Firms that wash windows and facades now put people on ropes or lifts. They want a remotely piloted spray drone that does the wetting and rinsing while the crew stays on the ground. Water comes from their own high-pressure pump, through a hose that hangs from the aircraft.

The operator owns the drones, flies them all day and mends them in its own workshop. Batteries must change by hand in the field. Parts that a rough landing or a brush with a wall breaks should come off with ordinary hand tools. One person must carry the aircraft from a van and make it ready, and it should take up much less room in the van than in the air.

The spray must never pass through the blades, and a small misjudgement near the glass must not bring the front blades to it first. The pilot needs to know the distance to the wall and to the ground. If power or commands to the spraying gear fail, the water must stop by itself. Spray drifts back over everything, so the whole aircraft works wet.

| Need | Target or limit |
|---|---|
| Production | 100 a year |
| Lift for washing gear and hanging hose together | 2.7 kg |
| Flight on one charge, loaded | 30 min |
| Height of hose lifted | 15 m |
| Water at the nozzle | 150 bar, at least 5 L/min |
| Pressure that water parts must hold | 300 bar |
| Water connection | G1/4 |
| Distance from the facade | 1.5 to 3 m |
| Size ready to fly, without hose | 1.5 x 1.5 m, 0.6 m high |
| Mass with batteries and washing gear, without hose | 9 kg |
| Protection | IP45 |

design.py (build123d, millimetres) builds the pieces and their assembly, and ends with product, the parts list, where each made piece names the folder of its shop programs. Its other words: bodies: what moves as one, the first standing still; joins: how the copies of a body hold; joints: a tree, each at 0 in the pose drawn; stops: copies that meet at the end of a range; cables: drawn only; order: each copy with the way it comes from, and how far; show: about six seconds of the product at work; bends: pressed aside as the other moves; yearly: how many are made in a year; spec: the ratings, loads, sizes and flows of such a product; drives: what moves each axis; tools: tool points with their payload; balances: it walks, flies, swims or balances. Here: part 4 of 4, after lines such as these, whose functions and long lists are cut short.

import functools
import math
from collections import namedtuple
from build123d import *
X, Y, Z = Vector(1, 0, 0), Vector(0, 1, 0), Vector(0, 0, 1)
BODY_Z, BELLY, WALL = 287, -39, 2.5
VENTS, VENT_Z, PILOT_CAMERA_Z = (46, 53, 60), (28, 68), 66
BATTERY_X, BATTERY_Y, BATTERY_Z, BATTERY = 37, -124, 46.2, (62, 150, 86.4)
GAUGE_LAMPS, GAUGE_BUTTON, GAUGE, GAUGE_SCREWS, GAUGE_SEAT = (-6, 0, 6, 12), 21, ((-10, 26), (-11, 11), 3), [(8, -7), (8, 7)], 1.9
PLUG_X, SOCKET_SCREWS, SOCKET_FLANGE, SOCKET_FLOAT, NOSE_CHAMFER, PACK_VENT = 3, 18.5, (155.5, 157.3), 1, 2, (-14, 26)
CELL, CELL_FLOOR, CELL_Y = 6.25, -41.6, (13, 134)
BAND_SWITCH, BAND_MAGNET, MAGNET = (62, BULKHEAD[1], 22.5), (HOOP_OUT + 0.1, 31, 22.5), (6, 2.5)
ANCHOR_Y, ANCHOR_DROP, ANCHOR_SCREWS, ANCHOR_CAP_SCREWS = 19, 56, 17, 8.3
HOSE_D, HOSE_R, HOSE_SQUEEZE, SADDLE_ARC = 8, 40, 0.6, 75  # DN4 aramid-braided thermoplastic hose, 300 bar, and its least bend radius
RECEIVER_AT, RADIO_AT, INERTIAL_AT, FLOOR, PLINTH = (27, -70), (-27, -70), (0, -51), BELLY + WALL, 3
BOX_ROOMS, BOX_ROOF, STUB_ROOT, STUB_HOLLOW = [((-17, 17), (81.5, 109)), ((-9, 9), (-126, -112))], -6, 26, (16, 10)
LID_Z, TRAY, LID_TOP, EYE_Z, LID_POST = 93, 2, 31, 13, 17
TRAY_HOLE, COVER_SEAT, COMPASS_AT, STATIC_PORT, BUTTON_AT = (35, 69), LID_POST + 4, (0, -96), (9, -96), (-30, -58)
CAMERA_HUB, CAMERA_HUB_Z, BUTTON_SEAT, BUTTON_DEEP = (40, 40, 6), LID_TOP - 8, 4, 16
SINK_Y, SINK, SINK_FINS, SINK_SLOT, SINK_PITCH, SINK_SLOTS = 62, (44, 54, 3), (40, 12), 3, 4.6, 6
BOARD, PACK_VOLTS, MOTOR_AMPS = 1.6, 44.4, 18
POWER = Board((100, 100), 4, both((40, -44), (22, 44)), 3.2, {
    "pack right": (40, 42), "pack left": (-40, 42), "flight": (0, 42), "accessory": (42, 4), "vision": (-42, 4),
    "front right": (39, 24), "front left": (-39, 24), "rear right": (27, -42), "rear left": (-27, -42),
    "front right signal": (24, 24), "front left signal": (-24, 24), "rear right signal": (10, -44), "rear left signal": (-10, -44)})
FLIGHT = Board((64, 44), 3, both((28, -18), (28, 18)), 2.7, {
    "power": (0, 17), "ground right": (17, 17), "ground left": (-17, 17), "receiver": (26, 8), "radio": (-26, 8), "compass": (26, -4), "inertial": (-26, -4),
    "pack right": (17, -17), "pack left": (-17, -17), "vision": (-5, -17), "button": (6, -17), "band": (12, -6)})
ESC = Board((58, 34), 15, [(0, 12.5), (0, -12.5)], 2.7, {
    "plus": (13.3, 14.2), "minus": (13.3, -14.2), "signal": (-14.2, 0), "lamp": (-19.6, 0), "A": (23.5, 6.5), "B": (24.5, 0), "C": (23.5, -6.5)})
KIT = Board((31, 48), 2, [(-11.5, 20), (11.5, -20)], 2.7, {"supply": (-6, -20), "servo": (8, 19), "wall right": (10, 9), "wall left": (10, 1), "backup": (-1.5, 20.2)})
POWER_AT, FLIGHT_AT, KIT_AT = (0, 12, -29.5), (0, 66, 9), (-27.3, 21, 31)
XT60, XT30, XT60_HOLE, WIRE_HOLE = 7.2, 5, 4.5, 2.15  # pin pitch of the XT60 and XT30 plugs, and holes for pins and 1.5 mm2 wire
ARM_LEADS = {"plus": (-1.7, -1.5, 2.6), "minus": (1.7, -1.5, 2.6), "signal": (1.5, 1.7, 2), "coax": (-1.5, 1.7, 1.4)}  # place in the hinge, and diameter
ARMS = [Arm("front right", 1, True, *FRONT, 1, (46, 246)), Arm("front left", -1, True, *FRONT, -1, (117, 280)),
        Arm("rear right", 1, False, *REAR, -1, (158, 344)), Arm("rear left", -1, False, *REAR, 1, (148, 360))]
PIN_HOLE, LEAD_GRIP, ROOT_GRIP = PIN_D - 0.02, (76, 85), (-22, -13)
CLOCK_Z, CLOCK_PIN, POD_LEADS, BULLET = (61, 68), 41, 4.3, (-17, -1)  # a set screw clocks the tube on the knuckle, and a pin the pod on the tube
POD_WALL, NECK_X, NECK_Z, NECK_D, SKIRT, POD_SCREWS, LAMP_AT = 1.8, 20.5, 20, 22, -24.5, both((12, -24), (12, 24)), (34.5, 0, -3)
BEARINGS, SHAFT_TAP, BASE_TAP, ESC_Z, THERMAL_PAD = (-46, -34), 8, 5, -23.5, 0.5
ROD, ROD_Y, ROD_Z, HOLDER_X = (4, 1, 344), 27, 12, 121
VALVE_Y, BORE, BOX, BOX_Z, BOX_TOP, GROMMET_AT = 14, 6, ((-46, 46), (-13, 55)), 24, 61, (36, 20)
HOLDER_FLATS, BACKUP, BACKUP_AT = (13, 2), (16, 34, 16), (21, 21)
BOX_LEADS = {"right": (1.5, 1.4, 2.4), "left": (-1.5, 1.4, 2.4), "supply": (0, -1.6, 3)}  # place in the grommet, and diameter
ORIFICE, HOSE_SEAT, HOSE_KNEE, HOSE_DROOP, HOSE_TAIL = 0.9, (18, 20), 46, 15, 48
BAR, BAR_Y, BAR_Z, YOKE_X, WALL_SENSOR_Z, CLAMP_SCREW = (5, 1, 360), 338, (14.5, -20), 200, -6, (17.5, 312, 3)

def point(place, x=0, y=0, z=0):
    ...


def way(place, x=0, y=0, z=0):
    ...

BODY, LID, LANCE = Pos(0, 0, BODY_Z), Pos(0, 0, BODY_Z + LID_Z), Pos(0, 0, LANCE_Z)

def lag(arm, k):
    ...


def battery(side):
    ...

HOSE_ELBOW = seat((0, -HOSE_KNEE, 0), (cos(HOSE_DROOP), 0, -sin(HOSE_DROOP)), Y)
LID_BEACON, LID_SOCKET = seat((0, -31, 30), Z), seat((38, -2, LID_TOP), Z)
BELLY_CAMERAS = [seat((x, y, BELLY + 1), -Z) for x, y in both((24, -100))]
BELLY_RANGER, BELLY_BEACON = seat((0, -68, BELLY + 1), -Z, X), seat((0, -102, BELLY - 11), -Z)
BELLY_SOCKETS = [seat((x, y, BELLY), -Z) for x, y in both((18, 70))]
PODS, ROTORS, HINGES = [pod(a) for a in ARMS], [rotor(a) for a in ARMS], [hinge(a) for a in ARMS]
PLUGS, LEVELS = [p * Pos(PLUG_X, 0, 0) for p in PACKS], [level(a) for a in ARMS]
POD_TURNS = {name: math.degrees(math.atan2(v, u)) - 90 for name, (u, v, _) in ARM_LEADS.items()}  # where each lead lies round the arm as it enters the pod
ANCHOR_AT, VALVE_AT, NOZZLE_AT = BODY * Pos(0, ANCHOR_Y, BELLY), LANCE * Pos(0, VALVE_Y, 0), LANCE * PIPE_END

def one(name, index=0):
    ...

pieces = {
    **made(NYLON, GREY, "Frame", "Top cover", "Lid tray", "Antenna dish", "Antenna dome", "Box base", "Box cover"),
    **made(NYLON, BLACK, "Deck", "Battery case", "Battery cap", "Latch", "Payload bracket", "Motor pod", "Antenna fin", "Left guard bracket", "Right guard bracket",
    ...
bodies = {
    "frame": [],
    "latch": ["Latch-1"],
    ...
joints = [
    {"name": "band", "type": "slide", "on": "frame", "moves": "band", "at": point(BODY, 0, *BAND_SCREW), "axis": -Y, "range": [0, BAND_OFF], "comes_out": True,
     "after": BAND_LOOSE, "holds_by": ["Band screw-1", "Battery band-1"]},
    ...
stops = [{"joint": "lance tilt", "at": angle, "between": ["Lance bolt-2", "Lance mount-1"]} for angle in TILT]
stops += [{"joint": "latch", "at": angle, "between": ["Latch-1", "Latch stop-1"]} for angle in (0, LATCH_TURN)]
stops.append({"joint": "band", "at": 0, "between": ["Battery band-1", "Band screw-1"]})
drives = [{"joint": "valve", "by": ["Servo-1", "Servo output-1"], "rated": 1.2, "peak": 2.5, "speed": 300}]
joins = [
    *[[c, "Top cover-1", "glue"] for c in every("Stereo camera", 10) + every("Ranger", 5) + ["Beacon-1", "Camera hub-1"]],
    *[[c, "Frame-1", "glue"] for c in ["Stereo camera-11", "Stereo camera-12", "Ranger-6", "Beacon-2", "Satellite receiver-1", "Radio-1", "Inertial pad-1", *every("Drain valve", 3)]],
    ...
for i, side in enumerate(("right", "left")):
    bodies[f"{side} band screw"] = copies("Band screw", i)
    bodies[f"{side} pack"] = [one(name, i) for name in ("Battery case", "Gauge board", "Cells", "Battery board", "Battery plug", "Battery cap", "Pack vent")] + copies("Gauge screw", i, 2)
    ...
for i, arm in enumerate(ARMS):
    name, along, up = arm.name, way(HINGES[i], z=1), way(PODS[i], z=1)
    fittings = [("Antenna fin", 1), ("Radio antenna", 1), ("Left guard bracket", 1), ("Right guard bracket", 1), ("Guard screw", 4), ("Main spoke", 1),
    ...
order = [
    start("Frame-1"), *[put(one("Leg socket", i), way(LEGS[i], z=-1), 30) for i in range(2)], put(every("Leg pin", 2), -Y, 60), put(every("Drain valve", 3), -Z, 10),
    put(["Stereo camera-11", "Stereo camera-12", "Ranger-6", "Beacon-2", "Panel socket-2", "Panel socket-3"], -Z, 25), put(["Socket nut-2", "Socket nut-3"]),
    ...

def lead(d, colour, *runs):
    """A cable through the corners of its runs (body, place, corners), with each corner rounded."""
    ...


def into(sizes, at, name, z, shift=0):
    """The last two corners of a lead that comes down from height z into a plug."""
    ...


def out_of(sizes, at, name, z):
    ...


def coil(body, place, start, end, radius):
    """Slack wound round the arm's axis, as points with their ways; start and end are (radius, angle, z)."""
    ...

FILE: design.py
def arm_cables(i):
    """Folding draws 20 of each lead from its coil in the knuckle, which holds 26. A second coil, in the tube, lets the motor come down far enough to unplug it."""
    arm, body, esc_at, s = ARMS[i], f"{ARMS[i].name} arm", (0, 0, ESC_Z), ARMS[i].side
    across = way(LEVELS[i].inverse() * HINGES[i], x=1)
    roll, tube_coil = math.degrees(math.atan2(across.Y, across.X)), (LEAD_GRIP[1] + 4, arm.length - CLOCK_PIN - 3)

    def through_arm(name, colour, before, straight, after):
        u, v, d = ARM_LEADS[name]
        r, angle, last = math.hypot(u, v), math.degrees(math.atan2(v, u)), POD_TURNS[name]
        first = last - (last - angle - roll + 180) % 360 + 180 - 360 * (3 + arm.front)
        inner = lead(d, colour, ("frame", BODY, *before), ("frame", HINGES[i], (u, v, -arm.stub - STUB_ROOT - 16), (u, v, ROOT_GRIP[0]), (u, v, -10)), (body, HINGES[i], (u, v, 8)))
        grip = lead(d, colour, (body, HINGES[i], (u, v, LEAD_GRIP[0]), (u, v, tube_coil[0])))
        outer = lead(d, colour, (body, LEVELS[i] * Rot(0, 0, last), (POD_LEADS, 0, tube_coil[1]), (POD_LEADS, 0, arm.length + straight)), (body, PODS[i], *after))
        inner["through"] += [*coil(body, HINGES[i], (r, angle, 8), (r, angle + 720, LEAD_GRIP[0]), 6), *grip["through"],
                             *coil(body, LEVELS[i], (r, first, tube_coil[0]), (POD_LEADS, last, tube_coil[1]), 7), *outer["through"]]
        return inner

    runs, turn = [], (s * 14, 48 if arm.front else -72)
    for colour, pole, u in (("red", "plus", 1), ("black", "minus", -1)):
        before = [*into(POWER, POWER_AT, arm.name, -9, u * XT30 / 2)[::-1], (turn[0] + 1.5 * u, turn[1], -12)]
        runs.append(through_arm(pole, colour, before, 6, into(ESC, esc_at, pole, 2.5)))
    runs.append(through_arm("signal", "grey", [*out_of(POWER, POWER_AT, f"{arm.name} signal", -16), (s * 10, turn[1], -16)], -22, into(ESC, esc_at, "signal", -3.5)))
    (x, y), z = (RADIO_AT, -5) if arm.front else (RECEIVER_AT, -12)
    before = [(x + 4 * s, y + 12, FLOOR + PLINTH + 9), (x + 4 * s, y + 12, z), *([(s * 8, -30, z), (s * 8, 48, -8)] if arm.front else [(s * 9, -76, z)])]
    runs.append(through_arm("coax", "brown", before, 2, [(NECK_X, 0, -2), (NECK_X, 0, NECK_Z + (13 if arm.front else 8))]))
    for phase in "ABC":
        x, y = ESC.ports[phase]
        runs.append(lead(2.6, "black", (body, PODS[i], (x, y, -35), (x, y, ESC_Z))))
    runs.append(lead(1.4, "white", (body, PODS[i], *out_of(ESC, esc_at, "lamp", -10), (-6, 4, -10), (6, 11, -12), (8, 9, 10), (23, 5, 10), (23, 0, LAMP_AT[2]), (LAMP_AT[0] - 4, 0, LAMP_AT[2]))))
    return runs


LANE, COMPUTER, (HOLE_X, HOLE_Y) = TRAY + SINK[2] + 3.5, (SINK_Y - 19, SINK_Y + 19), TRAY_HOLE


def lid_lead(*corners, x, y, z=EYE_Z):
    """From an eye in the top cover, under the cover's ribs and up into the camera hub."""
    return lead(1.2, "black", ("frame", LID, *corners, (x, y, z), (x, y, CAMERA_HUB_Z)))


def up_the_nose(side, x, y):
    """Clear of the air duct and through one of the tray's two holes, as far as the underside of the tray."""
    return (side * HOLE_X + x, HOLE_Y + y, 50), (side * HOLE_X + x, HOLE_Y + y, LID_Z)


def in_grommet(name, z):
    return GROMMET_AT[0] + BOX_LEADS[name][0], GROMMET_AT[1] + BOX_LEADS[name][1], z


def side_cables(s):
    side, hole = "right" if s > 0 else "left", (s * YOKE_X, BAR_Y - 12, WALL_SENSOR_Z)
    runs = [lid_lead((s * 49, -118, EYE_Z), (s * 49, -106, EYE_Z), (s * 12, -70, EYE_Z), x=s * 12, y=-16),
            lid_lead((s * 55.5, -95, EYE_Z), (s * 44, -95, EYE_Z), (s * 15, -66, EYE_Z), x=s * 15, y=-16),
            lid_lead((s * 58.5, -9, EYE_Z), x=s * 16, y=-9),
            lid_lead((s * 55.5, 55, EYE_Z), (s * 44, 55, EYE_Z), (s * 16, 27, EYE_Z), x=s * 16, y=16),
            lid_lead((s * 22, 103, EYE_Z), (s * 22, 96, EYE_Z), (s * 11, 86, EYE_Z), x=s * 11, y=16),
            lid_lead((s * 28, -88, 18), (s * 28, -88, 11), (s * 9, -69, 11), x=s * 9, y=-16, z=11)]
    # In the pack's own frame plus lies outboard of minus, in either bay; so it does on the power board.
    for colour, pole in (("red", 1), ("black", -1)):
        runs.append(lead(4, colour, ("frame", battery(s), (PLUG_X + pole * XT60 / 2, 162, 0)), ("frame", BODY, *into(POWER, POWER_AT, f"pack {side}", BATTERY_Z, s * pole * XT60 / 2))))
    runs.append(lead(2, "grey", ("frame", battery(s), (PLUG_X - 10, 162, 0), (PLUG_X - 10, 173, 0)), ("frame", BODY, *into(FLIGHT, FLIGHT_AT, f"pack {side}", BATTERY_Z - 6))))
    runs.append(lead(0.8, "white", (f"{side} pack", battery(s), (0, GAUGE[2], 0), (0, 7.5, 0), (0, 7.5, 41.2), (0, 137.5, 41.2), (0, 137.5, 36))))
    runs.append(lead(0.8, "red", (f"{side} pack", battery(s), (14, 131, CELL_FLOOR + 12 * CELL), (14, 131, 39), (14, 137.5, 39), (14, 137.5, 36))))  # balance taps and thermistor
    socket = BELLY_SOCKETS[s < 0].position
    runs.append(lead(5.5, "#3fb0e4", ("frame", Location(), (s * HOLDER_X, 0, 103), (s * HOLDER_X, 0, 114), (s * 126, 24, 142), (s * 140, 32, 200), (s * 80, 40, 208),
                                       (socket.X, socket.Y, 208), point(BODY * BELLY_SOCKETS[s < 0], z=8))))
    runs.append(lead(1.6, "grey", ("frame", BODY, (socket.X, socket.Y, BELLY + 7), (socket.X, socket.Y, -25), (s * 4.5, socket.Y, -25), (s * 4.5, 93, -25), (s * 8, 97, -8), (s * 8, 97, 22),
                                   *into(FLIGHT, FLIGHT_AT, f"ground {side}", 22))))
    runs.append(lead(2.4, "black", ("lance", LANCE, *out_of(KIT, KIT_AT, f"wall {side}", 46 + 2 * s), (-16, -5, 46 + 2 * s), (GROMMET_AT[0], -5, 46 + 2 * s), in_grommet(side, 46),
                                    in_grommet(side, 4), (32, 70, 12), (s * 7, 110, 21), (s * 7, 225, 16), (s * 22, 290, 4), (s * 75, 322, 13), (s * 150, 322, 13), (s * 178, 306, WALL_SENSOR_Z), (hole[0], 306, hole[2]), hole)))
    return runs


def belly_lead(name, at, high, x, y):
    """From a module in the belly up through a deck window to the flight board."""
    return lead(2, "grey", ("frame", BODY, (*at, FLOOR + high), (*at, -8), (x * 0.7, -20, -8), (x * 0.7, y - 14, -8), (x, y, -8), (x, y, 24), *into(FLIGHT, FLIGHT_AT, name, 24)))

def belly_eye_lead(place, deep, x):
    """From the belly through the front cross box and up the nose to the vision computer."""
    tail = point(place, z=-deep)
    return lead(1.2, "black", ("frame", BODY, tuple(tail), (tail.X, tail.Y, -19), (x, -50, -18), (x, 92.5, -18), (x, 92.5, 77), (x / 2, 96, 87), (x / 2, 96, LID_Z + LANE + 2), (x, COMPUTER[1], LID_Z + LANE)))


HOSE_Z = BODY_Z + BELLY - ANCHOR_DROP
# Supply: two packs, 44.4 V, 24 A hovering and 72 A at peak, each through its protection board and 100 A fuse, its socket and 4 mm leads to the power board.
#   A pack's blades are dead until the power button closes its enable line. Its board then pre-charges the bus and switches on only within 0.5 V of it,
#   so a flatter pack waits for the fuller one. The grey pack leads carry enable, ground and the gauge's CAN bus to the flight board.
#   44.4 V, 18 A a motor: a 25 A fuse on the power board, red and black leads through the arm, two bullets, speed controller, three phase leads, stator.
#   Each controller limits its current by a shunt and derates by a thermistor. No encoders and no brakes.
#   The grey arm leads carry throttle and telemetry. Each speed controller makes 12 V, 0.6 A for its gate drivers and its status lamp.
#   Each converter on the power board has a 3 A fuse:
#   12 V, 3 A: the vision computer, and from its switched ports the fan, lower beacon, pilot camera, belly eyes and the hub with the lid's eyes and beacon.
#   5 V, 3 A: flight board, and from there radio, receiver, inertial unit and band switch; compass and ground sensors each through a resettable fuse.
#   24 V, 3 A: accessory socket, kit board, wall sensors; 7.4 V, 3 A from the kit board for the valve servo.
#   Video goes from the vision computer to the radio by the blue Ethernet lead. Antennas hang on the radio and the receiver by the brown coax.
#   Stops: the power button opens both packs' output switches and so cuts the drives. In flight the pilot's stop takes all four throttles and shuts the valve.
#   The kit board also shuts the valve when its 24 V or its commands fail, from the backup's 16 J (a quarter turn takes 6), and keeps it shut while the aircraft stands.
#   While the band switch is open, the flight board holds all four throttles at zero on the ground; in the air it ignores the switch.
cables = [
    *[run for i in range(4) for run in arm_cables(i)], *side_cables(1), *side_cables(-1),
    lid_lead((0, -121, EYE_Z), (0, -108, EYE_Z), (-4, -90, EYE_Z), x=-4, y=-16), lid_lead((5, 106, EYE_Z), x=5, y=16),
    lid_lead((5, -70, 21), (5, -70, EYE_Z), x=5, y=-16), lid_lead((0, -31, 18), (0, -31, 11), x=0, y=-16, z=11),
    # The hub's trunk, the button's lead and the accessory lead lie in loops on the tray, so that the cover lifts 120 before anything is unplugged.
    lead(3, "black", ("frame", LID, (0, 2, CAMERA_HUB_Z), (0, 2, 5), (0, -30, 5), (-44, -30, 5), (-44, 22, 5), (-14, 24, LANE), (-14, COMPUTER[0], LANE))),
    lead(1.6, "white", ("frame", BODY, *out_of(FLIGHT, FLIGHT_AT, "button", 34), (-30, 66, 40), *up_the_nose(-1, -3.5, 0)),
         ("frame", LID, (-HOLE_X - 3.5, HOLE_Y, 9), (-56, 36, 5), (-56, -84, 5), (BUTTON_AT[0], -84, 5), (*BUTTON_AT, 5), (*BUTTON_AT, LID_TOP - BUTTON_DEEP))),
    lead(3, "black", ("frame", BODY, *out_of(POWER, POWER_AT, "accessory", -12), (49, 36, -12), (49, 61, -12), (49, 61, 20), *up_the_nose(1, 1.5, 2)),
         ("frame", LID, (HOLE_X + 1.5, HOLE_Y + 2, 10), (60, 36, 6), (60, -30, 6), (38, -30, 6), (38, -2, 6), tuple(point(LID_SOCKET, z=-7)))),
    lead(1.6, "grey", ("frame", BODY, *out_of(FLIGHT, FLIGHT_AT, "compass", 32), *up_the_nose(1, 0, -3)),
         ("frame", LID, (HOLE_X, HOLE_Y - 3, 7.5), (28, 30, 4), (28, -26, 8.5), (24, -52, 8.5), (24, COMPASS_AT[1], 5.5), (13, COMPASS_AT[1], 5.5))),
    lead(1.6, "red", ("frame", LID, (20, SINK_Y + 8, -15), (HOLE_X - 3, HOLE_Y + 1, -15), (HOLE_X - 3, HOLE_Y + 1, LANE), (21, HOLE_Y + 1, LANE))),
    belly_eye_lead(BELLY_CAMERAS[0], 12, 4.5), belly_eye_lead(BELLY_CAMERAS[1], 12, -4.5), belly_eye_lead(BELLY_RANGER, 9, 2.5), belly_eye_lead(BELLY_BEACON, 12, -2.5),
    lead(1.2, "black", ("frame", BODY, (0, 96, PILOT_CAMERA_Z), (0, 88, PILOT_CAMERA_Z), (0, 88, 76), (0, 97, 86), (0, 97, LID_Z + LANE + 2), (0, COMPUTER[1], LID_Z + LANE))),
    lead(2.4, "grey", ("frame", BODY, *out_of(FLIGHT, FLIGHT_AT, "power", 26), (0, 100, 26), (0, 100, -14), *into(POWER, POWER_AT, "flight", -14))),
    lead(1.2, "grey", ("frame", BODY, (BAND_SWITCH[0], BAND_SWITCH[1] + 3, BAND_SWITCH[2]), (BAND_SWITCH[0], 40, BAND_SWITCH[2]), (12, 40, BAND_SWITCH[2]),
                       *into(FLIGHT, FLIGHT_AT, "band", BAND_SWITCH[2]))),
    belly_lead("receiver", (RECEIVER_AT[0], -64), PLINTH + 9, 40, 65), belly_lead("radio", (RADIO_AT[0], -64), PLINTH + 9, -40, 65), belly_lead("inertial", INERTIAL_AT, 15, -41, 61),
    lead(2, "grey", ("frame", BODY, *out_of(FLIGHT, FLIGHT_AT, "vision", 30), (-28, 66, 36), *up_the_nose(-1, 0, -3)), ("frame", LID, (-HOLE_X, HOLE_Y - 3, LANE), (-21, HOLE_Y - 3, LANE))),
    lead(2, "red", ("frame", BODY, *out_of(POWER, POWER_AT, "vision", -12), (-50, 40, -12), (-50, 61, -12), (-50, 61, 24), *up_the_nose(-1, 0, -0.6)),
         ("frame", LID, (-HOLE_X, HOLE_Y - 0.6, LANE), (-21, HOLE_Y - 0.6, LANE))),
    lead(2.6, "blue", ("frame", BODY, (RADIO_AT[0], -78, FLOOR + PLINTH + 9), (RADIO_AT[0], -78, -8), (-47, -10, -6), (-47, 36, -14), (-46, 63, -14), (-46, 63, 24), *up_the_nose(-1, 0, 2.6)),
         ("frame", LID, (-HOLE_X, HOLE_Y + 2.6, LANE), (-21, HOLE_Y + 2.6, LANE))),
    # The kit's lead bows out to the right: 117 long, where the lance tipped right down needs 93.
    lead(3, "black", ("frame", LID * LID_SOCKET, (0, 0, 8), (0, 0, 22)), ("frame", LID, (78, 4, LID_TOP + 24)),
         ("lance", LANCE, (76, 20, 8), in_grommet("supply", 6), in_grommet("supply", 52), (30, -7, 52), (-15, -7, 52), *into(KIT, KIT_AT, "supply", 52))),
    *[lead(1.2, colour, ("lance", LANCE, *into(KIT, KIT_AT, "servo", 47 - 1.4 * k, 2.54 * k)[::-1], (-10, 40, 47 - 1.4 * k))) for k, colour in ((-1, "black"), (0, "red"), (1, "white"))],
    *[lead(1.4, colour, ("lance", LANCE, *into(KIT, KIT_AT, "backup", 55, 1.25 * k)[::-1], (-14, 48.5 + 0.8 * k, 55), (BACKUP_AT[0] + k, 48.5 + 0.8 * k, 55),
                         (BACKUP_AT[0] + k, 34, 55), (BACKUP_AT[0] + k, 34, BOX_Z + 3 + BACKUP[2]))) for k, colour in ((-1, "red"), (1, "black"))],
    lead(HOSE_D, "black", ("frame", Location(), (1090, -330, 4), (900, -190, 60), (700, -100, 78), (470, -90, 72), (330, -70, 42), (235, -52, 30), (165, -48, 72), (112, -30, 118),
                           (66, ANCHOR_Y, HOSE_Z - 38.8), *[(x, ANCHOR_Y, HOSE_Z) for x in (27.2, 10, -10, -52)], (-52, 108, 170), (104, 76, 180), (100, 56, 330), (102, 26, 392)),
         ("lance", LANCE * HOSE_ELBOW, (0, 0, HOSE_TAIL + 56), (0, 0, HOSE_TAIL + 12), (0, 0, HOSE_TAIL))),
]


def spinning(turns):
    return {f"{arm.name} rotor": arm.hand * 360 * turns for arm in ARMS}


STRAIGHT = {f"{arm.name} blade {k + 1}": -lag(arm, k) for arm in ARMS for k in (0, 1)}

product = {
    "name": "Facade washing drone",
    "yearly": 100,
    "pieces": pieces,
    "bodies": bodies,
    "joins": joins,
    "joints": joints,
    "stops": stops,
    "bends": [["Latch detent-1", "Latch-1"]],
    "drives": drives,
    "tools": [{"on": "Hose anchor-1", "at": point(ANCHOR_AT, z=-ANCHOR_DROP), "payload_kg": 2.7}],
    "balances": True,  # it flies
    "cables": cables,
    "order": order,
    "show": [
        {"move": {"lance tilt": -16}, "seconds": 1},  # set by hand before take-off
        {"move": {**STRAIGHT, **spinning(1)}, "seconds": 1.5},
        {"move": {**spinning(4), "valve": 90}, "seconds": 1.5, "steady": True},
        {"move": spinning(8), "seconds": 1.5, "steady": True},
        {"move": {**spinning(9), "valve": 0}, "seconds": 1},
    ],
    "spec": {
        "grams": 7920,  # airframe 3770, batteries 2700, washing kit 1000; guards and skid sensors 450, an estimate
        "volts": PACK_VOLTS, "watts": 1000, "ip": 45, "run_hours": 0.5,
        "mates": [["Valve body-1", "G1/4"]],
        # At 150 bar the nozzle passes 5.6 L/min and pushes back with 16 N; the rear rotors hold that 10 N m of pitch at 0.8 N m each.
        "flows": [{"of": "water", "bar": 150, "in": point(LANCE * HOSE_ELBOW, z=HOSE_TAIL - 6), "out": point(NOZZLE_AT, z=15), "open": {"valve": 90}, "shut": {"valve": 0}, "bore": 0.8}],
        "loads": [{"on": "Hose anchor-1", "newtons": 27, "way": -Z}, {"on": "Nozzle holder-1", "newtons": 20, "way": way(NOZZLE_AT, z=-1)},
                  *[{"on": one("Motor base", i), "newtons": 45, "way": way(PODS[i], z=1)} for i in (0, 2)], {"in": "Lance pipe-1", "bar": 300}],
    },
}
